Hi, we need a walking exoskeleton for the rehabilitation lab: a two-legged frame that helps people practise standing and walking who can still move their own legs a bit. We'd build two a year in the teaching workshop. Our technician has to repair and adjust them with hand tools, and parts plus materials should stay under about €15,000 a machine.

Wearers weigh up to 75 kg, so allow 750 N on one foot. Hip to knee is 390 to 450 mm, knee to ankle 410 to 470 mm, and hips are 300 to 370 mm wide. The frame should weigh no more than 20 kg and, at its widest setting, stay within 750 mm for our doors. It has to go along with the body. Hip: 90° forward, 30° back, 35° out to the side, 20° of turn each way. Knee: 105°, without dragging the cuffs along the leg. Ankle: 25° toes up, 10° of tilt each way. We want powered help of 50 Nm peak at the hip. At the knee we want 20 Nm up to 60° of bend and 10 Nm beyond that. The toes mustn't drop when a limp foot is lifted.

It's used indoors, on a flat floor, with an attendant walking behind and a support harness overhead. Power comes down a tether from our 48 V supply, which gives 1,920 W continuously and 85 A for short peaks. Wearer and attendant each need an emergency stop, and letting go of a stop must never start anything. For research we log the torque at the powered joints, the thigh and shank angles, and the pressure under forefoot and heel.

## Design

## What the body and the drives ask

The wearer stands on the foot plates, so his 750 N goes through tread, plate and sole to the floor. The leg frame carries only itself and the drive torques.

Swinging the leg sets the hip load. A limp 12 kg leg with its centre 0.37 m below the hip, plus about 2.1 kg·m of frame, held 25° forward, asks (4.4 + 2.1) × 9.81 × sin 25° = 27 Nm. A drive with 50 Nm peak covers that. One rated at 24 Nm covers it only for the moment of a step. The brief asks for peak help only, but how warm the drive gets over a session of steps has to be tested.

## Where to spend motors

| Choice | Option | Result |
|---|---|---|
| Ankle | Driven | Two more 1.1 kg actuators: 20.3 kg and 2,880 W. Breaks both limits |
| | **Sprung** | Is meant to hold the toes up, gives no push-off |
| Knee joint | Single hinge | Its centre stays put, so the cuffs drag |
| | **Crossed four-bar** | Its centre moves about 30 mm over 120° |
| Knee motor | At the knee | 1.1 × 0.4² = 0.18 kg·m² about the hip |
| | **200 mm above it** | 1.1 × 0.2² = 0.04 kg·m², but needs a rod |
| Hip turn | Curved rail round the thigh | Special rail and carriages |
| | **Upright shaft beside it** | Two turned shafts and four bushes for both legs, but the axis lies outboard of the thigh. Modelled so far, but the rail must replace it |

The four driven joints use one actuator type: 48 V, 400 W, 50 Nm peak, with reducer, encoder and driver inside. At two machines a year, designing our own gearbox would use up the budget. Four at 10 A draw 4 × 10 × 48 = 1,920 W; at peak, 4 × 21 = 84 A.

## Three hip axes in a narrow stack

The hip actuator sits inside a 20 mm U-shaped plate with its back toward the wearer, which keeps the frame narrow. Two hinges above it let the leg swing out. At 0° the plate's edge butts against the waist arm, so the hinges don't hold the frame upright. Hip torque loads them by 50 Nm / 94 mm = 530 N each.

The output drives a torque sensor, then an upright bracket with a 10 mm shaft. The shaft's bushes are 130 mm apart and take 50 / 0.13 = 385 N each. A dog on the bracket meets 8 mm pins at 43° back and 103° forward: 50 Nm / 57 mm = 880 N.

## A knee without a fixed axis

A C-shaped kneecap link crosses a pair of short links. Because the centre moves, the motor can't sit on it. A 105 mm crank and a push rod pull a lever on the shank head instead.

- **Straight:** the rod acts 105 mm from the motor and 55 mm from the knee's centre: 50 × 55 / 105 = 26 Nm.
- **At 120°:** the levers are 70 and 17 mm: 50 × 17 / 70 = 12 Nm. The rod then carries 50 / 0.070 = 710 N, and up to 750 N on the bend stop at the shortest thigh setting.

The crank turns 58° for the whole bend. The kneecap's bridge meets a nose on the thigh bar when the knee is straight. The kneecap turns 0.58 times as fast as the shank, so it brings 26 / 0.58 = 45 Nm, or 1.2 kN at 38 mm. An acetal buffer stops the bend at 126°, before the rod's dead point.

The kneecap's upper pin is the most stressed. With no help from the bush collars, 0.6 kN × 11.5 mm / 21 mm³ = about 330 MPa at the bar's face, so the pins are 42CrMo4.

## Keeping the toes up

A cross block carries the two ankle pins. Two struts with opposed springs run from shank to foot. Their preloads differ by about 28 N at 53 mm, which gives 1.5 Nm to lift the toes. Stop flats limit the ankle to 30° toes up, 10° toes down and 15° of tilt.

## Fitting different people

Screws move along rows of holes, which need no special clamps:

- thigh 385 to 460 mm in 15 mm steps
- shank 400 to 480 mm in 20 mm steps
- 294 to 414 mm between the hip actuators in 20 mm steps

The push rod is threaded M8 to follow the thigh.

## Pieces for two machines a year

Nothing justifies a mould or die, so the frame is flat plate and bar, screwed together. That also suits the price and the technician.

| Pieces | Material | Process |
|---|---|---|
| Waist arms, thigh plates and bars, shank heads, foot plates | Aluminium 6061-T6 | Blanks laser-cut, then milled |
| Waist slides, power panel | 6061-T6 | Laser-cut, drilled |
| Hip plates, hinge leaves, lugs, cranks, foot brackets | 6061-T6 | Milled |
| Kneecap, ankle block | Aluminium 7075-T6, anodised | Milled |
| Cross links | 42CrMo4, nickel-plated | Laser-cut, reamed; the outer ones drilled and countersunk |
| Pins, swivel shaft | 42CrMo4, nickel-plated | Turned; running fits ground where needed |
| Bushes | Phosphor bronze | Turned |
| Push rod and tube, strut rods | Stainless 303 | Turned |
| Strut barrels; caps | 6061-T6; brass C360 | Turned |
| Knee buffer | Acetal | Milled |
| Thigh shells | Aluminium 5052-H32, 1.5 mm | Laser-cut, rolled, painted |
| Treads | Rubber | Two mats, 1.5 and 2.5 mm, cut and glued into one |
| Soles | Rubber | Cut, glued |
| Wraps, corset, straps | Fabric | Cut, sewn |
| Power board | FR4 | Etched, populated |

Laser-cut profiles leave mostly seats, steps and pockets to mill. Arms, thigh plates, cranks, shank bars and foot plates are pocketed to save mass.

Bought parts include the actuators, four 150 Nm torque sensors, angle and limit sensors, six load cells, cards, buttons, rod eyes, ball joints and fasteners.

## Power, stops and leads

The panel behind the waist carries the power board, two cards and the attendant's stop. The wearer's stop is on the right waist arm. Both stops feed a latch relay that only the start button pulls in. Two relays in series cut the drive rail, so one welded contact there can't defeat the stop. One in the latch relay can, so a monitored safety relay must replace it. A chopper and resistor absorb braking energy.

Leads run in a 15 mm deep channel in each waist arm. They hang in loops at the panel, hip, knee and ankle, long enough for full travel at the largest settings.

## Assembly and service

1. Fit the panel with its boards, then slides and arms.
2. Build each hip unit on the bench and pin it to its hinges.
3. Add the swivel shaft, outer frame and thigh drive.
4. Pin the knee together and set the push rod with the knee on its straight stop.
5. Add shank, ankle, foot and struts. The leads in the foot plate go in before its tread is screwed on.
6. Lay the other leads, fit wraps and corset, zero the sensors and prove the stop circuit.

Clips, screws and locknuts release the joints. With both cross links of a pair pressed on their pins, the knee would open only in a press. So two M3 screws hold the outer link, sunk flush to clear the kneecap by 1 mm; the inner one is changed together with its pins.

A screw puller for the bushes, not drawn yet, comes with each machine. A washer behind them draws those of hip and ankle, and an M7 thread tapped into the worn 6 mm bore those of the knee. The puller also draws the new ones in, and a hand reamer sizes them.

Seven M4 screws hold each tread over its load cells. A glued tread would have to be peeled off to change one.

## Check against the brief

| Target | Verdict |
|---|---|
| Two a year, hand-tool service | Met for treads and outer cross links, which screws release. The bushes need the puller, which has still to be designed |
| €15,000 | Not costed: prices for all parts and materials, the new hip axes included, must be added up before release. Served by one actuator type, unpowered ankles and flat plate |
| 20 kg | To be weighed. The units add up to 3.2 + 2 × 7.45 = 18.1 kg. That leaves 1.9 kg for the covers and the new hip axes |
| 750 mm wide | 639 mm over screw heads at the widest setting. To be measured again with the covers and the new hip axes, which set the drives further out |
| Thigh, shank and hip sizes | Thigh and shank met: 385 to 460 mm and 400 to 480 mm. For the hips the frame reaches 294 to 414 mm, but a corset fits one setting only: the one for 314 mm serves hips of 300 mm, 14 mm less. So five corsets come with each machine, for 314 to 394 mm in 20 mm steps; only the first is in the model so far. The widest hips need 370 + 14 = 384 mm, and take the last |
| Hip 90°/30°/35°/20° | Reached by the frame: 100°/40°/45°/25°. Missed on the body: at 20° of turn the cuffs shift by 136 × sin 20° = 47 mm. How well they follow the leg out to the side and in turning is to be tested on the new axes |
| Knee 105°; ankle 25° and 10° | Met: 120°; 30° and 15° |
| No dragging cuffs at the knee | To be tested on wearers |
| Hip 50 Nm | Met at peak; 24 Nm continuous |
| Knee 20 and 10 Nm | Met at peak: 26 Nm up to 60°, 12 Nm at 120°. About half of that continuously |
| 750 N on one foot | To be tested |
| Toes held up | To be tested |
| 48 V, 1,920 W, 85 A | Continuous power met, peak not shown. At rated load the four actuators would take the whole 1,920 W, and the cards and sensors about 4 W more, so the motion card holds the four to 1,800 W on average. That leaves 1,920 − 1,800 − 4 = 116 W for relay coils and losses in the tether. The peak of 84 A leaves only 1 A for all else and assumes actuators of 83% efficiency, so the motion card must also limit the sum of their currents |
| Stops | Missed: two are fitted, but if a contact in the latch relay has welded, letting go of a stop can restart the drives. The safety relay's place and its wiring to both stops have to be worked out, and the circuit then tested |
| Logging | Sensors fitted. The knee's torque sensor reads the crank, so the knee's own torque has to be worked out from the linkage. The foot cells read local pressure, not the whole weight |

These are the trade-offs, with what must still change:

- The actuators have no brakes, so the joints go limp on a stop and the overhead harness is essential. A switch on its hook must keep the drives from starting without it; how its lead reaches the start circuit has to be worked out.
- The joints are open and can pinch. Covers must close them at hip, crank, knee and ankle, and add some mass; how they clear the links over the full travel has to be worked out.
- The toes go down only 10°, and the springs hardly centre the tilt. Preloaded springs on the tilt pin must do so, or a limp foot can land on its edge. The ankle block fills the space between the posts, so room for them has to be found.
- The leg can't swing inward past upright.
- The spread hinge and the turning shaft lie outboard of the wearer's own hip joint, so the cuffs will creep as the leg swings out. Turning shifts them too: the shaft stands 136 mm from the thigh's middle, and 136 × sin 25° = 57 mm. The hinge must move behind the wearer's hip joint and the curved rail replace the shaft, at a cost in mass and money. The hip drives must then stand further out and the waist arms higher, or a leg swinging out tips its drive into arm and flank.

Open points, not yet in the model that follows:

- Holding up release: safety relay, harness switch, covers, tilt springs, hip axes, peak current limit, four corsets, bush puller.

design.py (build123d, millimetres) builds the pieces and their assembly, and ends with product, the parts list, where each made piece names the folder of its shop programs. Its other words: bodies: what moves as one, the first standing still; joins: how the copies of a body hold; joints: a tree, each at 0 in the pose drawn; stops: copies that meet at the end of a range; loops: pins that close a linkage; springs: their two ends; cables: drawn only; order: each copy with the way it comes from, and how far; show: about six seconds of the product at work; yearly: how many are made in a year; spec: the ratings, loads, sizes and flows of such a product; drives: what moves each axis; tools: tool points with their payload; balances: it walks, flies, swims or balances. Part 1 of 4:

FILE: design.py
"""Lower limb walking exoskeleton: twelve axes, hip and knee flexion driven, crossed four-bar knees, sprung ankles.

It faces -y; the wearer's left leg is at +x. Leg pieces are drawn as seen from outboard:
x to the rear, y up, z outboard.
"""

import math
from collections import defaultdict
from contextlib import contextmanager
from functools import cache

from build123d import *


# Fastener standards
PITCH = {3: 0.5, 4: 0.7, 5: 0.8, 6: 1.0, 8: 1.25}
CLEARANCE = {3: 3.4, 4: 4.5, 5: 5.5, 6: 6.6}
COUNTERBORE = {4: (7.5, 4.2), 5: (9, 5.2)}  # diameter, depth: ISO 4762 heads
CAP_HEAD = {3: (5.5, 2.5), 4: (7, 3), 5: (8.5, 4), 6: (10, 5)}  # ISO 4762: diameter, key
BUTTON_HEAD = {3: (5.7, 1.65, 2), 4: (7.6, 2.2, 2.5), 5: (9.5, 2.75, 3), 6: (10.5, 3.3, 4)}  # ISO 7380: diameter, height, key
SUNK_HEAD = {3: (6.72, 2), 5: (11.2, 3), 6: (13.44, 4)}  # ISO 10642: diameter, key
CLIPS = {4: (9, 0.7), 6: (12, 0.7)}  # DIN 6799 by groove: diameter, thickness
LEAD_IN, RUN_FIT, PRESS_FIT, END_PLAY = 0.5, 0.04, 0.03, 0.1
GROUND_PRESS_FIT = 0.02
POCKET_DEPTH = 7  # of the pocket that lightens the thigh plate

# Axes
ANKLE_Z, SHANK, THIGH = 75, 420, 400
KNEE_Z = ANKLE_Z + SHANK
HIP_Z = KNEE_Z + THIGH
HINGE_UP, MOTOR_UP, ROLL_DOWN = 72, 200, 30  # abduction above hip, knee actuator above knee, inversion below ankle
ABDUCTION, HIP_FLEXION, HIP_EXTENSION, SWIVEL, KNEE_FLEXION = 45, 100, 40, 25, 120
TOES_UP, TOES_DOWN, INVERSION = 30, 10, 15
HIP_OVERRUN, KNEE_OVERRUN = 3, 6  # from the working range to the hard stops

# Actuator, and the torque sensor on its output
MOTOR_D, MOTOR_L, MOTOR_CAP_D, MOTOR_CAP_L = 104, 31, 78, 6
PILOT_D, PILOT_L, MOTOR_PCD = 62, 3, 92
OUTPUT_D, OUTPUT_L, OUTPUT_PCD, OUTPUT_SPIGOT_D = 50, 4, 30, 12
OUTPUT_DOWEL = (4, 10)  # three, ISO 2338
SENSOR_D, SENSOR_T, SENSOR_PCD, SENSOR_SPIGOT_D, SPIGOT_L = 60, 14, 50, 16, 2
SOCKET_R, SOCKET_SPREAD, PLUG_W, PLUG_T, PLUG_L, PLUG_NOSE = 49, 22, {"Power": 11, "CAN": 8}, 5, 7, 5

# Waist frame, from the hip axis
ARM_X, ARM_T, ARM_REACH, ARM_END = 170, 20, 282, (148, 215)
ARM_SCREWS_UP = (160, 180, 200)
CHANNEL, CHANNEL_W, CHANNEL_DEPTH = ((74, 119), (244, 159)), 23, 15  # depth
ARM_POCKET = ((-13, 89), (33, 89), (33, 120), (-13, 109))  # as deep
WING_L, WING_T, WIDTH_PITCH, WIDTH_FIRST, WIDTH_HOLES = 140, 6, 10, 30, 10  # holes for 294 to 414 between the hip actuators
WING_ROWS_UP, WING_SCREWS_X = (168, 196), (110, 140)
PANEL_W, PANEL_H, PANEL_T = 300, 127, 6
PANEL_Y = ARM_REACH - PANEL_T
BOARD_SIZE, CARD_SIZE, BOARD_T, BOARD_INSET, BOARD_UP = (150, 84), (54, 84), 1.6, 4, 46
CARD_X, STANDOFF_D, STANDOFF_L = 121, 4.2, 10
STOP_AT, START_AT, WEARER_STOP_AT, BUTTON_HOLE_D = (-125, 108), (125, 108), CHANNEL[0], 16
INLET_UP, INLET_BODY, INLET_PITCH, INLET_FLANGE, INLET_POLES = 108, (23, 13), 32, 3, 11
RESISTOR_AT, RESISTOR_SIZE, RESISTOR_FEET, RESISTOR_HOLES = (66, 110), (50, 15, 15), (29, 2), ((-19.85, -10.7), (19.85, 10.7))
BOARD_PLUGS = {"supply": 0, "hip": 30, "knee": 50, "card": 24, "stop": -57, "start": -45, "wearer": -6, "watchdog": 9, "brake": 55}

# Hip
HIP_PLATE_R, RING_R, RING_T, RING_TOP, RING_RECESS, RING_PCD = 65, 64, 12, 54.5, 4, 116
HINGE_Y, LEAF_W, LEAF_H, LEAF_OUT, KNUCKLE_R, HINGE_PIN_D = 47, 36, 17, 9, 5, 5
LEAF_BACK, LEAF_SCREW_PITCH, LEAF_SCREW_UP = 5.2, 19, 11
FRAME_W, FRAME_T, LUG_T, LUG_REACH, LUG_NOSE, FRAME_SCREW_PITCH = 45, 8, 10, 18, 14, 16
SWIVEL_HALF, SWIVEL_DISC_R, SHAFT_D, SHAFT_END_D, SHAFT_THREAD_L = 70, 32, 10, 8, 13
SWIVEL_BUSH_D, SWIVEL_FLANGE = 12, (18, 1.5)
LUG_DOWEL, LUG_DOWEL_PITCH = (3, 10), 16  # ISO 2338
STOP_PIN, STOP_R, DOG_SIZE, DOG_DOWN, DOG_SPREAD = (8, 20), 57, (22, 12, 9), 54.5, 13  # the hip's hard stops; the pins are ISO 2338
STOP_HOLE_D = STOP_PIN[0] - GROUND_PRESS_FIT  # an undersize dowel reamer: a press fit for the m6 pins
BOTTOM_DOWN, BOTTOM_T, OUTER_T, OUTER_LIP = 114, 12, 10, 4
OUTER_POCKET = (31, 100, 6)  # width, length, depth
GROOVE_W, GROOVE_DEPTH, TENON_FIT = 11, 2, 0.03  # the bottom plate's tenons
HINGE_X = ARM_X + ARM_T + LEAF_BACK
HIP_FLANGE_X = ARM_X + ARM_T + RING_RECESS
SWIVEL_PLATE_X = HIP_FLANGE_X + OUTPUT_L + SENSOR_T
SWIVEL_X = SWIVEL_PLATE_X + FRAME_T + LUG_REACH
OUTER_X = SWIVEL_X + LUG_REACH
SHAFT_HALF = SWIVEL_HALF + SWIVEL_FLANGE[1] + END_PLAY

# Limit sensors see metal within 5 mm; each trips at both ends of its joint's range, short of the hard stops
LIMIT_SIZE, LIMIT_SCREWS = (23, 8, 7), ((-7, 0), (-15, 0))  # from the lens
HIP_LIMIT, KNEE_LIMIT = (68, 150), (43.5, 189.5)  # radius and angle of the lens's place
LOBE_AT, LOBE_R, LOBE_SPREAD = 33, 4, 35  # on the crank's hub

# Cable clips: width, height, length
CABLE_CLIP, LOOM_CLIP, LOOM_CLIPS_Y = (12, 7, 8), (21, 15, 10), (193, 142)
ARM_CLIP_AT, THIGH_CLIP_AT, LIMIT_CLIP_AT, FRAME_CLIP_X = (5, 81), (-24, 115), (19, 264), ARM_X + 64

# Slack in the leads: how far their loops hang below the arm's channel, and stand behind each joint
WAIST_SLACK, HIP_SLACK, KNEE_SLACK, ANKLE_SLACK = 54, {"power": 168, "CAN": 164, "signal": 190}, 56, 106

# Thigh, from the knee centre
KNEE_X, BAR_T, THIGH_BAR_W, THIGH_BAR_TOP = ARM_X + 28, 10, 46, 115
THIGH_PLATE_X = KNEE_X - 1.5 * BAR_T
THIGH_PLATE_W, THIGH_PLATE_TOP, THIGH_PLATE_END, THIGH_DISC_R, THIGH_SHOULDER = 54, 326, 55, 54, (37, 100)
THIGH_TAIL_W, THIGH_TOP_ROW, THIGH_BORE_D, THIGH_POCKET = 45, 316, 77, (16, 54, 91)  # the pocket under the thigh bar: width, length, middle
THIGH_CROWN_W = 14  # the level middle of the thigh plate's top
THIGH_HOLE_X, THIGH_HOLE_PITCH, THIGH_HOLE_FIRST = 14, 15, 62
THIGH_WRAP_UP = (130, 270)
MOTOR_RING_T = 15
MOTOR_RING_HOLLOW = (83, 11)  # diameter and depth
KNEE_FLANGE_X = THIGH_PLATE_X + BAR_T + MOTOR_RING_T
CRANK_L, CRANK_T, CRANK_HUB_R, CRANK_W, CRANK_HEAD_L, CRANK_DROP = 105, 8, 31, 42, 26, 20
CRANK_HOLLOW, CRANK_POCKET = (36, 11), (52, 28, 5)  # diameter and depth; length, width and depth
CRANK_X = THIGH_PLATE_X - 1 - CRANK_T
CRANK_BOSS_X = KNEE_FLANGE_X - OUTPUT_L - SENSOR_T
EYE_D, EYE_T, EYE_BALL_D, EYE_BALL_W, EYE_REACH, EYE_SEAT = 18, 6.75, 12.7, 9, 36, (11, 2)  # ISO 12240-4, M6 male
EYE_SEAT_X = KNEE_X - EYE_BALL_W / 2
TUBE_D, TUBE_L, ROD_START, ROD_D, ROD_L, ROD_HEAD = 12, 110, 26, 8, 96, (11, 17)
TUBE_THREAD_L, EYE_THREAD_L, TOMMY_HOLE = 73, 12, (3, 23)
TILT_SIZE, THIGH_TILT_UP, SHANK_TILT_UP, TILT_SCREW_PITCH = (30, 18, 5), 301, 84, 23

# Knee: pivots on the thigh (A, B) and on the shank (C, D), and the push rod's pin (E)
PIVOT_A, PIVOT_B, PIVOT_C, PIVOT_D, PIVOT_E = (7, 31), (-10, 13), (20, -21), (-18, -30), (39, -45)
KNEE_PIN_D, KNEE_BUSH_D, KNEE_BUSH_L, KNEE_COLLAR_D, LINK_PIN_END_D = 6, 8, 4.8, 11, 5
HEAD_T, HEAD_STEP, HEAD_END, HEAD_NOSE, HEAD_TOP, PIVOT_BOSS_R = 18, -62, -100, -34, -4, 9
LINK_W, LINK_T, LINK_IN, LINK_SPIGOT_L = 13, 3, 10, 1
CHEEK_IN, CHEEK_T, KNEECAP_BAND, KNEECAP_BOSS_R, BRIDGE, BRIDGE_FILLET = 14, 5, 12, 7.5, (-20, 16), 2
PIN_RELIEF, PIN_END_L = 1.2, 9  # on the kneecap's pins
FORK_FLOOR, LEDGE_GAP = 29, 1
KNEE_STOP_X = -35  # between the kneecap's cheeks
BUFFER_L, BUFFER_T, BUFFER_UP, BUFFER_SCREW_PITCH = 20, 8.5, 50, 10  # the stop against overbending

# Shank and ankle
SHANK_W, SHANK_T, HOLE_PITCH, SHANK_END_UP = 40, 12, 20, 45
SHANK_SCREWS_DOWN, SHANK_WRAP_DOWN = (71, 91), (138, 290)
SHANK_POCKET, SHANK_POCKETS_DOWN = (22, 9), ((100, 128), (148, 278))  # under the wrap: width and depth; their ends
SHANK_WAY = (16, 4, 320)  # the lead's x, width and end
ANKLE_X = KNEE_X + BAR_T / 2
ANKLE_BAR_TOP, ANKLE_HOLE_FIRST, ANKLE_SCREW_ROWS = 144, 34, (1, 5)
EAR_AT, EAR_R = (33, 95), 7
ANKLE_PIN_D, ANKLE_BUSH_D, TONGUE_R = 8, 10, 15  # bush and stops
BLOCK_W, BLOCK_T, KEEL_R = 32, 21, 9
TONGUE_RELIEF_R, KEEL_RELIEF_R = 35, 25  # between the stop flats
POST_T, POST_UP, LEDGE, BRACKET_L, BRACKET_T, BRACKET_TOP_Z, BRACKET_FOOT_Z = 10, 9, 5, 84, 26, 22, 1
BRACKET_SCREWS_Y = (-34, 0, 34)

# Struts. Ball studs as DIN 71803, size 8; the sockets are drawn as a short male kind, where DIN 71805 has a long female one
STRUT_FOOT, STRUT_BRACKET_W, STRUT_POST = (66, 24), 20, (12, 10)
BALL_D, BALL_OUT, BALL_HOUSING_D, BALL_SHOULDER, BALL_THREAD_L = 8, 9, 13, 7.5, 5
BARREL_D, BARREL_BORE, BARREL_L, BARREL_FLOOR, BARREL_THREAD_L = 14, 11, 94, 5.5, 6  # inside
CAP_D, CAP_L, CAP_TOP, STRUT_ROD_D, PISTON_L, STRUT_THREAD_L = 17, 9, 3, 8, 4.5, 7
SPRING_D = 10.6
SPRINGS = {"Front": (1.2, 22, 86, 72), "Rear": (1.3, 22, 83, 56)}  # wire, coils, free and fitted length: they hold a limp, booted foot level
STRUT_X = KNEE_X + BAR_T + BALL_OUT
STRUT_L = math.hypot(STRUT_FOOT[0] - EAR_AT[0], ANKLE_Z + EAR_AT[1] - STRUT_FOOT[1])

# Foot, from its outer edge below the ankle
FOOT_X, SOLE_T, FOOT_T, TREAD_T = KNEE_X - 10, 2, 8, 4
TOE, HEEL, FORE_W, HEEL_W = -170, 84, 107, 98
FOOT_Z = SOLE_T + FOOT_T
CELLS = ((-74, -133), (-34, -92), (-52, 62))
CELL_D, CELL_T, CELL_BUTTON, CELL_SEAT, CELL_SCREW_PITCH, SOLE_HOLE_D = 20, 5, 0.8, 5.5, 13, 7
AMPLIFIER_AT, AMPLIFIER_SIZE, LEAD_WAY_W, LEAD_WAY_Y = (-52, 10), (30, 22, 5), 7, 46
FOOT_POCKET_DEPTH = 6  # from below, between these corners
FOOT_POCKETS = ((-46, -158, -22, -108), (-46, -77, -14, -43), (-46, -40, -14, -6), (-32, -3, -15, 37), (-92, -118, -58, -82), (-94, -79, -58, -43),
                (-82, -40, -58, -6), (-84, -3, -72, 27), (-88, 38, -67, 62), (-37, 52, -22, 70))
CLAMP_SIZE, CLAMP_IN, CLAMP_SCREW_PITCH = (10, 44, 2.5), 8.5, 20  # the bars that hold the foot straps; their middle from the plate's edge
TREAD_SCREWS = ((-54, -155), (-13, -132), (-93, -132), (-8, -48), (-89, -22), (-16, 57), (-72, 70))  # M4, between the pockets
TREAD_SINK = (8.4, 2.5)  # for their heads: diameter, depth

# Straps and band have a loop face; they are pulled tight and pressed on to hook tape.
CLOTH_T, WEB_T = 3, 1.5
EYELET_D, EYELET_FLANGE, EYELET_GRIP = 12, (24, 1.5), 2.2
THIGH_SPACER_D, THIGH_SPACER_L, BELT_SPACER_D, BELT_SPACER_L, BELT_SPIGOT_D = 18, 15, 26, 20, 16
THIGH_WRAP = ((582, 58, -58, 92), (795, 38, -66, 128), 46)  # bottom and top: z, inner x, front y, rear y; radius
SHANK_WRAP = ((186, 88, -55, 55), (412, 60, -69, 69), 42)
SHELL_T, SHELL_EDGES = 1.5, ((610, -48, 93), (782, -54, 122))  # bottom and top: z, front y, rear y
THIGH_TAB, SHANK_TAPE = ((-50, -22), (716, 792)), ((-50, -14), (212, 408))  # from the bar, and up
THIGH_STRAP, SHANK_STRAPS = (648, 682), {"Upper": (378, 404), "Middle": (292, 340), "Lower": (218, 266)}
VENT_D, VENT_PITCH = 3, 16
CORSET_Z, CORSET_Y, CORSET_R, BAND_Z = (965, 1095), (-108, 128), 70, (972, 1050)
BELT_SCREWS, STAY_Y, STAY_UP, STAY_T = ((-28, 96), (48, 112)), (-37, 57), (86, 176), 6
STAY_PAD_T, STAY_PAD_RAMP, STAY_PAD_SLOT_W, WAIST_TAPE_FROM = 3, 6, 15, 20
PAD_W, PAD_T, PAD_Z = 190, 4, (915, 1290)
SHOULDER_X, SHOULDER_Z, SHOULDER_W = 70, 1365, 25
SUSPENDER_W, SUSPENDER_LEAN, SUSPENDER_CROSS_Z, SUSPENDER_TOP = 30, 20, 1180, 205
RING_WIRE, RING_DROP = 3, 20
HOOK_WIRE, HOOK_SIZE = 2, (10, 22)
FOOT_STRAP_W, FOOT_STRAP_Y, INSTEP_Z = 32, (-100, 16), 106
BOOT_WALL, BOOT_LEAN, FOOT_TAPE_TOP, STRAP_TAIL, STRAP_SQUEEZE = 34, 16, 72, 16, 0.3

BASE, TOP = ((Align.CENTER, Align.CENTER, z) for z in (Align.MIN, Align.MAX))


# ---------------------------------------------------------------- features

def rounded(*corners):
    """A face through corners (x, y) or (x, y, radius)."""
    with BuildSketch() as face:
        Polygon(*[corner[:2] for corner in corners], align=None)
        for corner in corners:
            if len(corner) == 3:
                fillet(face.vertices().sort_by_distance(corner[:2])[0], corner[2])
    return face.sketch


def mirrored(*half):
    """The corners of a face that is symmetric about y, from its right half."""
    return [*half, *[(-x, *rest) for x, *rest in half[::-1] if x]]


def half_section(*points):
    """A turned piece's half section from (diameter, z) points."""
    with BuildSketch(Plane.XZ) as face:
        Polygon(*[(d / 2, z) for d, z in points], align=None)
    return face.sketch


def circle_of(pcd, count, start=0):
    return [polar(pcd / 2, start + 360 * k / count) for k in range(count)]


def polar(r, angle):
    return r * math.cos(math.radians(angle)), r * math.sin(math.radians(angle))


def grid(xs, ys):
    return [(x, y) for y in ys for x in xs]


def both(v):
    return -v, v


def face_at(origin, normal):
    """A face to drill into: x stays the piece's x, or else its y."""
    return Plane(origin, x_dir=(0, 1, 0) if normal[0] else (1, 0, 0), z_dir=normal)


def above(z, *spots):
    return Locations(*[face_at((*spot, z), (0, 0, 1)) for spot in spots])


def below(z, *spots):
    return Locations(*[face_at((*spot, z), (0, 0, -1)) for spot in spots])


def drill(d, depth):
    Cylinder(d / 2, depth, align=TOP, mode=Mode.SUBTRACT)


def countersink(d):
    Cone(0, d / 2, d / 2, align=TOP, mode=Mode.SUBTRACT)


def seat(d, depth):
    """A bore with a lead-in."""
    drill(d, depth)
    Cone(d / 2, d / 2 + LEAD_IN, LEAD_IN, align=TOP, mode=Mode.SUBTRACT)


def tap(d, depth):
    """A blind thread: the tap drill goes two pitches further."""
    drill(d, depth)
    drill(d - PITCH[d], depth + 2 * PITCH[d])


def dowel_hole(d, depth):
    """Reamed so deep; the drill goes further."""
    drill(d, depth)
    drill(d - 0.2, depth + 1.5)


def counterbore(d, through, depth=None):
    drill(CLEARANCE[d], through)
    drill(COUNTERBORE[d][0], depth or COUNTERBORE[d][1])


def hex_socket(key, top, depth):
    with BuildSketch(Plane.XY.offset(top)) as socket:
        RegularPolygon(key / 2, 6, major_radius=False)
    return extrude(socket.sketch, -depth, mode=Mode.PRIVATE)


def other_hand(make):
    with BuildPart() as part:
        add(make())
        mirror(about=Plane.YZ, mode=Mode.REPLACE)
    return part.part


MOTOR_SCREWS = circle_of(MOTOR_PCD, 8, 22.5)
OUTPUT_SCREWS = circle_of(OUTPUT_PCD, 6)
OUTPUT_DOWELS = circle_of(OUTPUT_PCD, 3, 30)
SENSOR_SCREWS = circle_of(SENSOR_PCD, 6, 30)
RING_SCREWS = circle_of(RING_PCD, 8, 90)[1:]
LEAF_SCREWS_Y = [y + dy for y in both(HINGE_Y) for dy in both(LEAF_SCREW_PITCH / 2)]
FRAME_SCREWS_Y = (-FRAME_SCREW_PITCH, 0, FRAME_SCREW_PITCH)
HIP_STOPS = (-HIP_EXTENSION - HIP_OVERRUN, HIP_FLEXION + HIP_OVERRUN)
STOP_PINS = [polar(STOP_R, 270 - end - math.copysign(DOG_SPREAD, end)) for end in HIP_STOPS]
LUG_DOWELS = grid(both(LUG_DOWEL_PITCH / 2), both(SWIVEL_HALF - LUG_T / 2))
HIP_LIMIT_AT = Pos(polar(*HIP_LIMIT)) * Rot(0, 0, -90)
KNEE_LIMIT_AT = Pos(0, MOTOR_UP) * Pos(polar(*KNEE_LIMIT)) * Rot(0, 0, KNEE_LIMIT[1] + 90)


def limit_screws(place):
    """On both sides of the piece, so that it serves either leg."""
    return [(way * spot.X, spot.Y) for screw_at in LIMIT_SCREWS for spot in [(place * Pos(screw_at)).position] for way in both(1)]


def groove(y, z, align):
    """Takes a tenon of the bottom plate, which passes the hip's torque on by its flanks."""
    with Locations((0, y, z)):
        Box(2 * THIGH_DISC_R, GROOVE_W, GROOVE_DEPTH, align=align, mode=Mode.SUBTRACT)


# ---------------------------------------------------------------- waist frame

def make_left_waist_arm():
    """The channel in its inner face takes the leg's cables."""
    low, high = ARM_END
    with BuildPart() as arm:
        extrude(rounded((-HIP_PLATE_R, HINGE_UP), (HIP_PLATE_R, HINGE_UP), (HIP_PLATE_R + 4, 99, 26), (ARM_REACH, low), (ARM_REACH, high),
                        (ARM_REACH - 12, high), (ARM_REACH - 17, 183, 16), (-52, 107, 44), (-HIP_PLATE_R, HINGE_UP + 6)), ARM_T / 2, both=True)
        with BuildSketch(Plane.XY.offset(-ARM_T / 2)):
            SlotCenterPoint((Vector(CHANNEL[0]) + Vector(CHANNEL[1])) / 2, CHANNEL[1], CHANNEL_W)
            add(rounded(*[(*corner, 6.5) for corner in ARM_POCKET]))
        extrude(amount=CHANNEL_DEPTH, mode=Mode.SUBTRACT)
        with above(ARM_T / 2, *grid(LEAF_SCREWS_Y, [HINGE_UP + LEAF_SCREW_UP])):
            drill(5, ARM_T)
        with below(-ARM_T / 2, *BELT_SCREWS):
            tap(6, 13)
        with Locations(*[face_at((ARM_REACH, up, 0), (1, 0, 0)) for up in ARM_SCREWS_UP[:2]]):
            tap(5, 12)
        with Locations(face_at((ARM_REACH, ARM_SCREWS_UP[2], 0), (1, 0, 0))):
            drill(5, 18)
    return arm.part


def make_right_waist_arm():
    """The wearer's stop button stands in the channel's floor, under his right hand."""
    with BuildPart() as arm:
        add(other_hand(make_left_waist_arm))
        with above(ARM_T / 2, (-WEARER_STOP_AT[0], WEARER_STOP_AT[1])):
            drill(BUTTON_HOLE_D + 0.2, ARM_T)
    return arm.part


def make_waist_slide():
    """Sets the pelvis width: its rows of holes pass over the panel's. Origin on the arm's screws."""
    low, high = ARM_END
    middle = sum(ARM_END) / 2
    with BuildPart() as slide:
        with BuildSketch():
            with Locations((ARM_T / 2 - WING_L / 2, middle)):
                RectangleRounded(WING_L, high - low, 4)
        extrude(amount=WING_T / 2, both=True)
        columns = [-WIDTH_FIRST - WIDTH_PITCH * k for k in range(WIDTH_HOLES)]
        with above(WING_T / 2, *grid([0], ARM_SCREWS_UP), *grid(columns, WING_ROWS_UP)):
            drill(CLEARANCE[5], WING_T)
    return slide.part


def board_holes(size, x=0, y=0):
    return [(x + dx, y + dy) for dx, dy in grid(both(size[0] / 2 - BOARD_INSET), both(size[1] / 2 - BOARD_INSET))]


STANDOFFS = [spot for size, x in ((BOARD_SIZE, 0), (CARD_SIZE, -CARD_X), (CARD_SIZE, CARD_X)) for spot in board_holes(size, x, BOARD_UP)]
RESISTOR_SCREWS = [(RESISTOR_AT[0] + x, RESISTOR_AT[1] + y) for x, y in RESISTOR_HOLES]


def make_power_panel():
    """Origin: the middle of its lower rear edge; z forward."""
    with BuildPart() as panel:
        with BuildSketch():
            RectangleRounded(PANEL_W, PANEL_H, 5, align=(Align.CENTER, Align.MIN))
        extrude(amount=PANEL_T)
        with above(PANEL_T, *grid([s * x for x in WING_SCREWS_X for s in both(1)], [up - ARM_END[0] for up in WING_ROWS_UP])):
            drill(5, PANEL_T)
        with above(PANEL_T, *STANDOFFS):
            drill(STANDOFF_D, PANEL_T)
        with above(PANEL_T, STOP_AT, START_AT):
            drill(BUTTON_HOLE_D + 0.2, PANEL_T)
        with BuildSketch():  # for an XT90E-M socket
            with Locations((0, INLET_UP)):
                RectangleRounded(INLET_BODY[0] + 0.5, INLET_BODY[1] + 0.5, 2)
        extrude(amount=PANEL_T, mode=Mode.SUBTRACT)
        with above(PANEL_T, *grid(both(INLET_PITCH / 2), [INLET_UP]), *RESISTOR_SCREWS):
            drill(3, PANEL_T)
    return panel.part


def make_power_board():
    """Fuses, stop relays with latch and precharge, brake chopper and the cards' 5 V supply"""
    with BuildPart() as board:
        with BuildSketch():
            Rectangle(*BOARD_SIZE)
        extrude(amount=BOARD_T)
        with above(BOARD_T, *board_holes(BOARD_SIZE)):
            drill(3.2, BOARD_T)
    return board.part


# ---------------------------------------------------------------- hip

def make_hinge_leaf():
    """Two knuckles; a second leaf turned half round meshes with it. The heels meet the other leaf at full abduction."""
    floor, knuckle = KNUCKLE_R + END_PLAY, LEAF_W / 4
    heel = (floor - LEAF_OUT * math.sin(math.radians(ABDUCTION))) / math.cos(math.radians(ABDUCTION))
    with BuildPart() as leaf:
        with BuildSketch(Plane.ZY):
            with BuildLine():
                tangent = polar(KNUCKLE_R, 90 - ABDUCTION)
                Polyline((-KNUCKLE_R, 0), (-LEAF_BACK, -floor), (-LEAF_BACK, -LEAF_H), (LEAF_OUT, -LEAF_H), (LEAF_OUT, heel), tangent)
                ThreePointArc(tangent, (0, KNUCKLE_R), (-KNUCKLE_R, 0))
            make_face()
        extrude(amount=LEAF_W / 2, both=True)
        with Locations((-knuckle / 2, -floor, 0), (1.5 * knuckle, -floor, 0)):
            Box(knuckle + END_PLAY, LEAF_H, 2 * LEAF_H, align=(Align.CENTER, Align.MIN, Align.CENTER), mode=Mode.SUBTRACT)
        with Locations(face_at((LEAF_W / 2, 0, 0), (1, 0, 0))):
            drill(HINGE_PIN_D, LEAF_W)
        with above(LEAF_OUT, *grid(both(LEAF_SCREW_PITCH / 2), [-LEAF_SCREW_UP])):
            counterbore(5, LEAF_OUT + LEAF_BACK)
    return leaf.part


def clip_pin(d, grip, neck):
    """A headed pin with a groove for a DIN 6799 clip; the head's seat is z = 0."""
    shank, width, start = d - RUN_FIT, CLIPS[neck][1] + 0.1, -grip - END_PLAY
    tip = start - width - 1.8
    with BuildPart() as pin:
        revolve(half_section((0, 2), (d + 3, 2), (d + 4, 1.5), (d + 4, 0), (shank, 0), (shank, start), (neck, start), (neck, start - width),
                             (shank, start - width), (shank, tip + LEAD_IN), (shank - 2 * LEAD_IN, tip), (0, tip)), Axis.Z)
    return pin.part


def make_hinge_pin():
    return clip_pin(HINGE_PIN_D, LEAF_W, 4)


def u_shape(r, top):
    with BuildSketch() as face:
        with BuildLine():
            Polyline((r, 0), (r, top), (-r, top), (-r, 0))
            ThreePointArc((-r, 0), (0, -r), (r, 0))
        make_face()
    return face.sketch


def make_hip_plate():
    with BuildPart() as plate:
        extrude(u_shape(HIP_PLATE_R, HINGE_UP), ARM_T)
        with above(ARM_T, (0, 0)):
            seat(MOTOR_D + 0.4, ARM_T)
        with above(ARM_T, *RING_SCREWS):
            tap(4, 10)
        with above(ARM_T, *grid(LEAF_SCREWS_Y, [HINGE_UP - LEAF_SCREW_UP])):
            tap(5, 10)
    return plate.part


def make_hip_ring():
    """Carries the hip actuator by its pilot and flange, and two stop pins; it has their holes for either leg."""
    with BuildPart() as ring:
        extrude(u_shape(RING_R, RING_TOP), RING_T)
        with below(0, (0, 0)):
            seat(MOTOR_D + 0.4, RING_RECESS)
        with below(RING_RECESS, (0, 0)):
            seat(PILOT_D, RING_T)
        with above(RING_T, *MOTOR_SCREWS, *RING_SCREWS):
            counterbore(4, RING_T)
        with above(RING_T, *limit_screws(HIP_LIMIT_AT)):
            drill(3, RING_T)
        with above(RING_T, *[(way * x, y) for x, y in STOP_PINS for way in both(1)]):
            drill(STOP_HOLE_D, RING_T)
    return ring.part


def make_swivel_plate():
    """The dog on its back meets the hip ring's stop pins in two round seats: 880 N at the actuator's peak torque."""
    seat_r = STOP_PIN[0] / 2 + 1
    with BuildPart() as plate:
        with BuildSketch() as outline:
            Rectangle(FRAME_W, 2 * SWIVEL_HALF)
            Circle(SWIVEL_DISC_R)
            fillet([v for v in outline.vertices() if 1 < abs(v.Y) < SWIVEL_DISC_R], 8)
        extrude(amount=FRAME_T)
        with BuildSketch():
            with Locations((0, -DOG_DOWN)):
                Rectangle(*DOG_SIZE[:2])
            with Locations(*[polar(STOP_R, 270 + angle) for angle in both(DOG_SPREAD + math.degrees(1 / STOP_R))]):
                Circle(seat_r, mode=Mode.SUBTRACT)
        extrude(amount=-DOG_SIZE[2])
        with below(0, *LUG_DOWELS):
            drill(LUG_DOWEL[0], FRAME_T)
        with below(0, (0, 0)):
            seat(SENSOR_SPIGOT_D, FRAME_T)
        with below(0, *SENSOR_SCREWS):
            drill(CLEARANCE[5], FRAME_T)
        with below(0, *grid(FRAME_SCREWS_Y, both(SWIVEL_HALF - LUG_T / 2))):
            counterbore(4, FRAME_T)
    return plate.part


def lug(bore):
    """Origin on the swivel axis. The nose's two flats meet the opposite plate at the ends of the swivel."""
    def flat(x):
        return (LUG_REACH - x * math.sin(math.radians(SWIVEL))) / math.cos(math.radians(SWIVEL))
    nose_x = (LUG_REACH - LUG_NOSE * math.cos(math.radians(SWIVEL))) / math.sin(math.radians(SWIVEL))
    with BuildPart() as part:
        extrude(rounded(*mirrored((FRAME_W / 2, -LUG_REACH), (FRAME_W / 2, flat(FRAME_W / 2), 2), (nose_x, LUG_NOSE, 8))), LUG_T)
        with above(LUG_T, (0, 0)):
            seat(bore, LUG_T)
        with Locations(*[face_at((x, -LUG_REACH, LUG_T / 2), (0, -1, 0)) for x in FRAME_SCREWS_Y]):
            tap(4, 7.4)
    return part.part


def make_inner_lug():
    """Two dowels set it on the swivel plate, so that the bushes line up and the shaft keeps its end play."""
    with BuildPart() as part:
        add(lug(SWIVEL_BUSH_D))
        with Locations(*[face_at((x, -LUG_REACH, LUG_T / 2), (0, -1, 0)) for x in both(LUG_DOWEL_PITCH / 2)]):
            dowel_hole(LUG_DOWEL[0], LUG_DOWEL[1] / 2 + 0.5)
    return part.part


def make_outer_lug():
    return lug(SHAFT_END_D)


def bush(bore, d, length, flange_d=0, flange_t=0):
    """The flange's seat is z = 0; the body, a press fit, points to -z. Pressing closes the bore by 0.02: the fitter passes a hand reamer through."""
    d += PRESS_FIT
    flange = [(d, 0), (flange_d, 0), (flange_d, flange_t)] if flange_t else [(d, 0)]
    with BuildPart() as part:
        revolve(half_section((bore, -length), (d - 0.6, -length), (d, 0.6 - length), *flange, (bore + 0.6, flange_t), (bore, flange_t - 0.3)), Axis.Z)
    return part.part


def make_swivel_bush():
    return bush(SHAFT_D, SWIVEL_BUSH_D, LUG_T, *SWIVEL_FLANGE)


def make_swivel_shaft():
    body, neck = SHAFT_D - RUN_FIT, SHAFT_END_D - RUN_FIT / 2
    tip = SHAFT_HALF + LUG_T + SHAFT_THREAD_L
    end = [(body, SHAFT_HALF - 0.3), (body - 0.6, SHAFT_HALF), (neck, SHAFT_HALF), (neck, tip - 0.8), (neck - 1.6, tip), (0, tip)]
    with BuildPart() as shaft:
        revolve(half_section(*[(d, -z) for d, z in end[::-1]], *end), Axis.Z)
    return shaft.part


def make_outer_plate():
    top, end = SHAFT_HALF + LUG_T, BOTTOM_DOWN + GROOVE_W / 2 + OUTER_LIP
    with BuildPart() as plate:
        extrude(rounded(*mirrored((FRAME_W / 2, -end), (FRAME_W / 2, top))), OUTER_T)
        groove(-BOTTOM_DOWN, 0, BASE)
        with BuildSketch():
            RectangleRounded(*OUTER_POCKET[:2], 6)
        extrude(amount=OUTER_POCKET[2], mode=Mode.SUBTRACT)
        with above(OUTER_T, *grid(FRAME_SCREWS_Y, both(SHAFT_HALF + LUG_T / 2))):
            counterbore(4, OUTER_T)
        with above(OUTER_T, *grid(FRAME_SCREWS_Y, [-BOTTOM_DOWN])):
            drill(CLEARANCE[6], OUTER_T)
    return plate.part


BOTTOM_L = OUTER_X - THIGH_PLATE_X - BAR_T + 2 * GROOVE_DEPTH
BOTTOM_SHOULDER = BOTTOM_L / 2 - GROOVE_DEPTH - 0.3


def make_bottom_plate():
    with BuildPart() as plate:
        Box(FRAME_W, 2 * BOTTOM_SHOULDER, BOTTOM_T)
        Box(FRAME_W, BOTTOM_L, GROOVE_W - TENON_FIT)
        with Locations(*[face_at((x, s * BOTTOM_L / 2, 0), (0, s, 0)) for x in FRAME_SCREWS_Y for s in both(1)]):
            tap(6, 14)
    return plate.part


# ---------------------------------------------------------------- thigh

def thigh_holes(rows):
    return grid(both(THIGH_HOLE_X), [THIGH_HOLE_FIRST + THIGH_HOLE_PITCH * k for k in rows])


def make_thigh_plate():
    """Origin at the knee centre. Rows of holes at both ends set the thigh from 385 to 460 mm.
    The top falls away to both sides, and clears hip plate and hinge with the hip fully bent and turned."""
    half, (shoulder_x, shoulder_y) = THIGH_PLATE_W / 2, THIGH_SHOULDER
    fall = (half - THIGH_CROWN_W / 2) * math.tan(math.radians(HIP_STOPS[1] - 90))
    with BuildPart() as plate:
        with BuildSketch() as outline:
            add(rounded(*mirrored((THIGH_TAIL_W / 2, THIGH_PLATE_END, 5), (THIGH_TAIL_W / 2, shoulder_y, 6), (shoulder_x, shoulder_y, 4),
                                  (shoulder_x, MOTOR_UP), (half, MOTOR_UP), (half, THIGH_PLATE_TOP - fall, 4), (THIGH_CROWN_W / 2, THIGH_PLATE_TOP))))
            with Locations((0, MOTOR_UP)):
                Circle(THIGH_DISC_R)
            fillet([v for v in outline.vertices() if 1 < abs(v.Y - MOTOR_UP) < THIGH_DISC_R], 10)
        extrude(amount=BAR_T)
        with below(0, (0, MOTOR_UP)):
            seat(THIGH_BORE_D, BAR_T)
        with BuildSketch(Plane.XY.offset(BAR_T)):
            with Locations((0, THIGH_POCKET[2])):
                RectangleRounded(*THIGH_POCKET[:2], 4.5)
        extrude(amount=-POCKET_DEPTH, mode=Mode.SUBTRACT)
        with below(0, *[(x, MOTOR_UP + y) for x, y in MOTOR_SCREWS]):
            counterbore(4, BAR_T)
        rows = THIGH - BOTTOM_DOWN, THIGH_TOP_ROW
        for row in rows:
            groove(row, BAR_T, TOP)
        with below(0, *grid(FRAME_SCREWS_Y, rows)):
            drill(CLEARANCE[6], BAR_T)
        with below(0, *thigh_holes(range(6)), *grid([0], THIGH_WRAP_UP)):
            drill(5, BAR_T)
        with below(0, *limit_screws(KNEE_LIMIT_AT), *grid(both(TILT_SCREW_PITCH / 2), [THIGH_TILT_UP])):
            drill(3, BAR_T)
    return plate.part


def make_motor_ring():
    with BuildPart() as ring:
        Cylinder(MOTOR_D / 2, MOTOR_RING_T, align=BASE)
        with above(MOTOR_RING_T, (0, 0)):
            seat(PILOT_D, MOTOR_RING_T)
        with below(0, (0, 0)):
            drill(*MOTOR_RING_HOLLOW)
        with above(MOTOR_RING_T, *MOTOR_SCREWS):
            drill(CLEARANCE[4], MOTOR_RING_T)
    return ring.part


def make_crank():
    """The boss reaches through the thigh plate to the torque sensor; the head brings the push rod into the knee's plane.
    The two lobes on the hub trip the limit sensor."""
    boss, head, end = CRANK_BOSS_X - CRANK_X, EYE_SEAT_X - CRANK_X, CRANK_L + CRANK_HEAD_L / 2
    with BuildPart() as crank:
        with BuildSketch() as outline:
            add(rounded((0, -CRANK_W / 2), (end, -CRANK_W / 2, 4), (end, CRANK_W / 2, 4), (0, CRANK_W / 2)))
            Circle(CRANK_HUB_R)
            fillet([v for v in outline.vertices() if 1 < v.X < CRANK_HUB_R], 10)
            with Locations(*[polar(LOBE_AT, 180 + angle) for angle in both(LOBE_SPREAD)]):
                Circle(LOBE_R)
            fillet([v for v in outline.vertices() if v.X < 0 and abs(v.Y) > 1 and abs(Vector(v).length - CRANK_HUB_R) < 0.01], 6.5)
        extrude(amount=CRANK_T)
        Cylinder(SENSOR_D / 2, boss, align=BASE)
        extrude(rounded((end - CRANK_HEAD_L, -CRANK_W / 2), (end, -CRANK_W / 2, 4), (end, CRANK_W / 2, 4), (end - CRANK_HEAD_L, CRANK_W / 2)), head - EYE_SEAT[1])
        with Locations((CRANK_L, 0)):
            Cylinder(EYE_SEAT[0] / 2, head, align=BASE)
        with above(boss, (0, 0)):
            seat(SENSOR_SPIGOT_D, boss)
        with above(head, (CRANK_L, 0)):
            drill(6, head)
        with below(0, *SENSOR_SCREWS):
            counterbore(5, boss)
        with below(0, (0, 0)):
            drill(*CRANK_HOLLOW)
        with BuildSketch():
            with Locations(((CRANK_HUB_R + end - CRANK_HEAD_L) / 2, 0)):
                RectangleRounded(*CRANK_POCKET[:2], 7)
        extrude(amount=CRANK_POCKET[2], mode=Mode.SUBTRACT)
    return crank.part


def blind_thread(d, face, depth):
    """Half-section points of a blind thread, from its floor out to the face; depth is signed."""
    end, floor = face + depth, face + depth + math.copysign(3 * PITCH[d], depth)
    return [(0, floor), (d - PITCH[d], floor), (d - PITCH[d], end), (d, end), (d, face)]


def make_push_tube():
    """M6 for the lower eye, M8 for the push rod; a pin in the cross hole holds it against the locknuts."""
    with BuildPart() as tube:
        revolve(half_section(*blind_thread(6, 0, EYE_THREAD_L), (TUBE_D - 2, 0), (TUBE_D, 1), (TUBE_D, TUBE_L - 1), (TUBE_D - 2, TUBE_L),
                             *blind_thread(ROD_D, TUBE_L, -TUBE_THREAD_L)[::-1]), Axis.Z)
        with Locations(face_at((TUBE_D / 2, 0, TOMMY_HOLE[1]), (1, 0, 0))):
            drill(TOMMY_HOLE[0], TUBE_D)
    return tube.part


def make_push_rod():
    """Threaded M8 to follow the thigh's length, with 11 mm still engaged at the longest; the head, at z = 0, takes the upper eye."""
    head_d, head_l = ROD_HEAD
    with BuildPart() as rod:
        revolve(half_section(*blind_thread(6, 0, -EYE_THREAD_L), (head_d - 1, 0), (head_d, -0.5), (head_d, 1.5 - head_l), (ROD_D, -head_l), (ROD_D, 0.8 - ROD_L),
                             (ROD_D - 1.6, -ROD_L), (0, -ROD_L)), Axis.Z)
    return rod.part


def make_thigh_bar():
    half, (_, ay), (bx, by), stop = THIGH_BAR_W / 2, PIVOT_A, PIVOT_B, BRIDGE[1]
    with BuildPart() as bar:
        extrude(rounded((half, THIGH_BAR_TOP, 5), (-half, THIGH_BAR_TOP, 5), (-half, stop + 19, 10), (KNEE_STOP_X, stop + 5, 3), (KNEE_STOP_X, stop, 1),
                        (bx - 10.4, stop, 3), (bx - 6.5, by - 19.5, PIVOT_BOSS_R), (half, ay + 3, 12)), BAR_T / 2, both=True)
        with above(BAR_T / 2, PIVOT_A, PIVOT_B):
            seat(KNEE_BUSH_D, BAR_T)
        with below(-BAR_T / 2, PIVOT_A, PIVOT_B):
            seat(KNEE_BUSH_D, BAR_T)
        with above(BAR_T / 2, *thigh_holes(range(4))):
            drill(CLEARANCE[5], BAR_T)
        with Locations(*[face_at((half, BUFFER_UP + y, 0), (1, 0, 0)) for y in both(BUFFER_SCREW_PITCH / 2)]):
            tap(3, 6.5)
    return bar.part


# ---------------------------------------------------------------- knee

def make_knee_buffer():
    """On the thigh bar's rear edge. Both cheeks of the shank head's fork land on it, 14 degrees short of the push rod's dead point:
    300 N at the actuator's peak torque."""
    with BuildPart() as buffer:
        with BuildSketch():
            RectangleRounded(BUFFER_L, HEAD_T, 1)
        extrude(amount=BUFFER_T)
        with above(BUFFER_T, *grid(both(BUFFER_SCREW_PITCH / 2), [0])):
            drill(CLEARANCE[3], BUFFER_T)
            countersink(SUNK_HEAD[3][0])
    return buffer.part


def make_kneecap():
    """The C-shaped link. Its bridge meets the thigh bar's nose when the knee is straight. The cheeks bear 150 MPa at most."""
    a, d = Vector(PIVOT_A), Vector(PIVOT_D)
    out = CHEEK_IN + CHEEK_T
    with BuildPart() as cap:
        with BuildSketch() as outline:
            SlotArc(Edge.make_three_point_arc(a, (a + d) / 2 + (a - d).rotate(Axis.Z, 90) / 2, d), KNEECAP_BAND)
            with Locations(a, d):
                Circle(KNEECAP_BOSS_R)
            fillet(outline.vertices().filter_by(lambda v: len([e for e in outline.edges() if e.distance_to(v) < 1e-4 and e.radius > 20]) == 1), 7)
        extrude(amount=out, both=True)
        with BuildSketch(Plane.ZY):
            for level, way in zip(BRIDGE, (Align.MAX, Align.MIN)):
                with Locations((0, level)):
                    RectangleRounded(2 * CHEEK_IN, 50, BRIDGE_FILLET, align=(Align.CENTER, way))
        extrude(amount=50, both=True, mode=Mode.SUBTRACT)
        with above(out, PIVOT_A, PIVOT_D):
            seat(KNEE_PIN_D, 2 * out)
    return cap.part


LINK_L = math.dist(PIVOT_B, PIVOT_C)


def make_cross_link():
    with BuildPart() as link:
        with BuildSketch():
            SlotCenterToCenter(LINK_L, LINK_W)
            with Locations(*grid(both(LINK_L / 2), [0])):
                Circle(LINK_PIN_END_D / 2, mode=Mode.SUBTRACT)
        extrude(amount=LINK_T / 2, both=True)
    return link.part


def make_screwed_link():
    """The outer cross link: it sits on the pins' spigots, and its screws lie flush, 1 mm clear of the kneecap."""
    ends = grid(both(LINK_L / 2), [0])
    with BuildPart() as link:
        with BuildSketch():
            SlotCenterToCenter(LINK_L, LINK_W)
        extrude(amount=LINK_T / 2, both=True)
        with below(-LINK_T / 2, *ends):
            drill(LINK_PIN_END_D, LINK_SPIGOT_L + 0.2)
        with above(LINK_T / 2, *ends):
            drill(CLEARANCE[3], LINK_T)
            countersink(SUNK_HEAD[3][0])
    return link.part


def make_link_pin():
    """One ground end is pressed into the inner cross link, up to the shoulder; the other is a spigot for the screwed link, tapped M3."""
    body, neck, tip = KNEE_PIN_D - RUN_FIT, LINK_PIN_END_D + GROUND_PRESS_FIT, LINK_IN + LINK_T
    spigot, end = LINK_PIN_END_D - RUN_FIT / 2, LINK_IN + LINK_SPIGOT_L
    with BuildPart() as pin:
        revolve(half_section((0, -tip), (neck - 0.6, -tip), (neck, 0.3 - tip), (neck, -LINK_IN), (body, -LINK_IN), (body, LINK_IN),
                             (spigot, LINK_IN), (spigot, end - 0.2), (spigot - 0.4, end), (0, end)), Axis.Z)
        with above(end, (0, 0)):
            tap(3, 5)
    return pin.part


KNEECAP_W = 2 * (CHEEK_IN + CHEEK_T)


def make_kneecap_pin():
    """A slotted shoulder pin with an M5 end; a washer bridges the thread's relief."""
    body, shoulder = KNEE_PIN_D - RUN_FIT, -KNEECAP_W
    start, tip = shoulder - PIN_RELIEF, shoulder - PIN_END_L
    with BuildPart() as pin:
        revolve(half_section((0, 4), (9, 4), (10, 3.5), (10, 0), (body, 0), (body, shoulder), (3.8, shoulder), (3.8, start), (5, start),
                             (5, tip + 0.6), (3.8, tip), (0, tip)), Axis.Z)
        with Locations((0, 0, 4)):
            Box(12, 1.5, 1.8, align=TOP, mode=Mode.SUBTRACT)
    return pin.part


def make_eye_pin():
    return clip_pin(KNEE_PIN_D, HEAD_T, 4)


def knee_bush(collar):
    return bush(KNEE_PIN_D, KNEE_BUSH_D, KNEE_BUSH_L, KNEE_COLLAR_D, collar - END_PLAY)


def make_long_knee_bush():
    return knee_bush(CHEEK_IN - BAR_T / 2)


def make_knee_bush():
    return knee_bush(LINK_IN - BAR_T / 2)


def make_short_knee_bush():
    return knee_bush(LINK_IN - HEAD_T / 2)


SHANK_SCREWS = grid(both(HOLE_PITCH / 2), [-down for down in SHANK_SCREWS_DOWN])


def make_left_shank_head():
    """A ledge below the kneecap in front, forked lever for the push rod behind, a half-thick tail for the shank bar."""
    half, (ex, ey), ledge = SHANK_W / 2, PIVOT_E, BRIDGE[0] - LEDGE_GAP
    with BuildPart() as head:
        extrude(rounded((HEAD_NOSE, ledge, 1), (HEAD_NOSE, -52, 4), (-half, -54, 6), (-half, HEAD_END, 4), (half, HEAD_END, 4), (half, -66, 8),
                        (ex + 9, ey - 6, 8), (ex + 9, ey + 10, 8), (FORK_FLOOR, ey + 12, 6), (FORK_FLOOR, -16, 9), (14, HEAD_TOP, 10), (-12, HEAD_TOP, 6),
                        (-12, ledge, 4)), HEAD_T / 2, both=True)
        with Locations((0, HEAD_STEP, 0)):
            Box(100, 50, HEAD_T, align=(Align.CENTER, Align.MAX, Align.MAX), mode=Mode.SUBTRACT)
        with Locations((FORK_FLOOR, ey, 0)):
            Box(30, 60, EYE_BALL_W + END_PLAY, align=(Align.MIN, Align.CENTER, Align.CENTER), mode=Mode.SUBTRACT)
        with above(HEAD_T / 2, PIVOT_C, PIVOT_D):
            seat(KNEE_BUSH_D, HEAD_T)
        with below(-HEAD_T / 2, PIVOT_C, PIVOT_D):
            seat(KNEE_BUSH_D, HEAD_T)
        with above(HEAD_T / 2, PIVOT_E):
            seat(KNEE_PIN_D, HEAD_T)
        with above(HEAD_T / 2, *SHANK_SCREWS):
            counterbore(5, HEAD_T)
    return head.part


def make_right_shank_head():
    return other_hand(make_left_shank_head)


def meet(p, r, q, s, way):
    """Where a link r about p meets a link s about q."""
    span = (q - p).length
    along, unit = (r * r - s * s + span * span) / (2 * span), (q - p).normalized()
    return p + unit * along + unit.rotate(Axis.Z, 90) * (way * math.sqrt(r * r - along * along))


def bearing(v):
    return math.degrees(math.atan2(v.Y, v.X))


CRANK_PIN = Vector(0, MOTOR_UP) + Vector(polar(CRANK_L, -CRANK_DROP))
PUSH_L = (CRANK_PIN - Vector(PIVOT_E)).length


def crank_for(flexion):
    """How far the crank turns to bend the knee so far."""
    a, b, c, d, e = map(Vector, (PIVOT_A, PIVOT_B, PIVOT_C, PIVOT_D, PIVOT_E))
    motor = Vector(0, MOTOR_UP)
    pivot = meet(a, (a - d).length, b - (c - d).rotate(Axis.Z, flexion), LINK_L, 1)
    pin = meet(motor, CRANK_L, pivot + (e - d).rotate(Axis.Z, flexion), PUSH_L, 1)
    return round(bearing(pin - motor) + CRANK_DROP, 1)


CRANK_STOP = crank_for(KNEE_FLEXION + KNEE_OVERRUN)


# ---------------------------------------------------------------- shank and ankle

def ankle_holes(rows):
    return grid(both(HOLE_PITCH / 2), [ANKLE_HOLE_FIRST + HOLE_PITCH * k for k in rows])


SHANK_BAR_ENDS = (SHANK_END_UP - SHANK, HEAD_STEP - 0.5)


def make_shank_bar():
    """Origin at the knee centre, on the inner face. The lower holes set the shank from 400 to 480 mm."""
    low, high = SHANK_BAR_ENDS
    with BuildPart() as bar:
        extrude(rounded(*mirrored((SHANK_W / 2, low), (SHANK_W / 2, high))), SHANK_T)
        with BuildSketch():
            for start, end in SHANK_POCKETS_DOWN:
                with Locations((0, -(start + end) / 2)):
                    RectangleRounded(SHANK_POCKET[0], end - start, 7)
        extrude(amount=SHANK_POCKET[1], mode=Mode.SUBTRACT)
        way_x, way_w, way_end = SHANK_WAY
        with BuildSketch():
            with Locations(*grid(both(way_x), [-way_end / 2])):
                SlotCenterToCenter(way_end, way_w, rotation=90)
        extrude(amount=way_w, mode=Mode.SUBTRACT)
        with below(0, *SHANK_SCREWS, *[(x, y - SHANK) for x, y in ankle_holes(range(1, 6))]):
            drill(5, SHANK_T)
        with below(0, *grid([0], [-down for down in SHANK_WRAP_DOWN])):
            tap(5, 8.2)
        with below(0, *grid(both(TILT_SCREW_PITCH / 2), [SHANK_TILT_UP - SHANK])):
            tap(3, 6)
    return bar.part


def stop_flats(r, half, first, second, relief):
    """Corners of a V at r below the origin, whose flats lie level when it has turned by these angles; its tip is rounded off, and runs clear between them."""
    def height(x, angle):
        return (x * math.sin(math.radians(angle)) - r) / math.cos(math.radians(angle))
    tip = polar(r / math.cos(math.radians(first + second) / 2), (second - first) / 2 - 90)
    return (-half, height(half, first)), (*tip, relief), (half, height(half, second))

def make_ankle_bar():
    """Origin on the flexion axis. The flats of its end land on the ankle block at both ends of the range."""
    half = SHANK_W / 2
    front, tip, rear = stop_flats(TONGUE_R, half, TOES_UP, TOES_DOWN, TONGUE_RELIEF_R)
    with BuildPart() as bar:
        with BuildSketch() as outline:
            add(rounded((*front, 3), tip, (*rear, 3), (half, ANKLE_BAR_TOP, 5), (-half, ANKLE_BAR_TOP, 5)))
            with Locations((0, EAR_AT[1])):
                SlotCenterToCenter(2 * EAR_AT[0], 2 * EAR_R)
            fillet([v for v in outline.vertices() if abs(abs(v.X) - half) < 0.01 and abs(v.Y - EAR_AT[1]) < 2 * EAR_R], 5)
        extrude(amount=BAR_T / 2, both=True)
        with above(BAR_T / 2, (0, 0)):
            seat(ANKLE_BUSH_D, BAR_T)
        with above(BAR_T / 2, *grid(both(EAR_AT[0]), [EAR_AT[1]])):
            drill(5, BAR_T)
        with above(BAR_T / 2, *ankle_holes(range(6))):
            drill(CLEARANCE[5], BAR_T)
    return bar.part


def make_ankle_bush():
    return bush(ANKLE_PIN_D, ANKLE_BUSH_D, BAR_T)


def make_ankle_block():
    """A fork for the flexion pin; below it the inversion pin, and a keel whose flats are the inversion stops."""
    with BuildPart() as block:
        with BuildSketch():
            Circle(BLOCK_W / 2)
            Rectangle(BLOCK_W, ROLL_DOWN + KEEL_R, align=(Align.CENTER, Align.MAX))
        extrude(amount=BLOCK_T / 2, both=True)
        with BuildSketch(Plane.ZY):
            with Locations((0, -ROLL_DOWN)):
                add(rounded(*stop_flats(KEEL_R, BLOCK_T / 2, INVERSION, INVERSION, KEEL_RELIEF_R), (BLOCK_T / 2, 2 * BLOCK_W), (-BLOCK_T / 2, 2 * BLOCK_W)))
        extrude(amount=BLOCK_W, both=True, mode=Mode.INTERSECT)
        with Locations((0, -TONGUE_R, 0)):
            Box(2 * BLOCK_W, 2 * BLOCK_W, BAR_T + 2 * END_PLAY, align=(Align.CENTER, Align.MIN, Align.CENTER), mode=Mode.SUBTRACT)
        with above(BLOCK_T / 2, (0, 0)):
            seat(ANKLE_PIN_D, BLOCK_T)
        with Locations(face_at((BLOCK_W / 2, -ROLL_DOWN, 0), (1, 0, 0))):
            seat(ANKLE_PIN_D, BLOCK_W)
    return block.part


def make_flexion_pin():
    return clip_pin(ANKLE_PIN_D, BLOCK_T, 6)


ROLL_Z = ANKLE_Z - ROLL_DOWN
POST_IN = BLOCK_W / 2 + END_PLAY
POST_OUT = POST_IN + POST_T
EDGE_SCREW_Z = SOLE_T + FOOT_T / 2
BRACKET_SEAT = 15


def make_inversion_pin():
    return clip_pin(ANKLE_PIN_D, 2 * POST_OUT, 6)


def make_foot_bracket():
    """Two posts for the inversion pin, with ledges for the keel. Origin on the floor, at the foot plate's edge."""
    ledge = ROLL_Z - KEEL_R
    with BuildPart() as bracket:
        extrude(rounded(*mirrored((BRACKET_L / 2, BRACKET_FOOT_Z), (BRACKET_L / 2, BRACKET_TOP_Z), (POST_OUT, BRACKET_TOP_Z), (POST_OUT, ROLL_Z + POST_UP),
                                  (POST_IN, ROLL_Z + POST_UP), (POST_IN, ledge), (POST_IN - LEDGE, ledge), (POST_IN - LEDGE, BRACKET_TOP_Z))), BRACKET_T)
        with Locations(face_at((POST_OUT, ROLL_Z, ANKLE_X - FOOT_X), (1, 0, 0))):
            seat(ANKLE_PIN_D, 2 * POST_OUT)
        with above(BRACKET_T, *grid(BRACKET_SCREWS_Y, [EDGE_SCREW_Z])):
            counterbore(4, BRACKET_T, BRACKET_T - BRACKET_SEAT)
    return bracket.part


STRUT_BRACKET_T = STRUT_X - BALL_OUT - FOOT_X


def make_strut_bracket():
    post_w, post_t = STRUT_POST
    with BuildPart() as bracket:
        extrude(rounded(*mirrored((STRUT_BRACKET_W / 2, BRACKET_FOOT_Z), (STRUT_BRACKET_W / 2, FOOT_Z + 2))), STRUT_BRACKET_T)
        with BuildSketch(Plane.XY.offset(STRUT_BRACKET_T)):
            add(rounded(*mirrored((post_w / 2, FOOT_Z), (post_w / 2, STRUT_FOOT[1] + post_w / 2, 4))))
        extrude(amount=-post_t)
        with above(STRUT_BRACKET_T, (0, STRUT_FOOT[1])):
            drill(5, post_t)
        with above(STRUT_BRACKET_T, *grid(both(STRUT_BRACKET_W / 4), [EDGE_SCREW_Z])):
            counterbore(4, STRUT_BRACKET_T, STRUT_BRACKET_T - BRACKET_SEAT)
        fillet(bracket.edges().filter_by(Axis.Z).filter_by_position(Axis.Y, FOOT_Z + 1, FOOT_Z + 3).filter_by_position(Axis.X, *both(post_w / 2 + 1)), 3.5)
    return bracket.part


def make_strut_barrel():
    """M5 in the floor for the ball socket, M14 x 1 at the mouth for the cap. Greased; air passes the piston and the rod by their play."""
    with BuildPart() as barrel:
        revolve(half_section((5, 0), (BARREL_D - 6, 0), (BARREL_D, 3.5), (BARREL_D, BARREL_L - 0.7), (BARREL_D - 1.4, BARREL_L), (BARREL_BORE, BARREL_L),
                             (BARREL_BORE, BARREL_FLOOR), (5, BARREL_FLOOR)), Axis.Z)
    return barrel.part


def make_strut_cap():
    """Guides the rod and stops the piston; z = 0 lies on the barrel's mouth."""
    skirt = CAP_TOP - CAP_L
    with BuildPart() as cap:
        revolve(half_section((BARREL_D, skirt), (CAP_D, skirt), (CAP_D, CAP_TOP - 1), (CAP_D - 2, CAP_TOP),
                             (STRUT_ROD_D, CAP_TOP), (STRUT_ROD_D, 0), (BARREL_D, 0)), Axis.Z)
    return cap.part
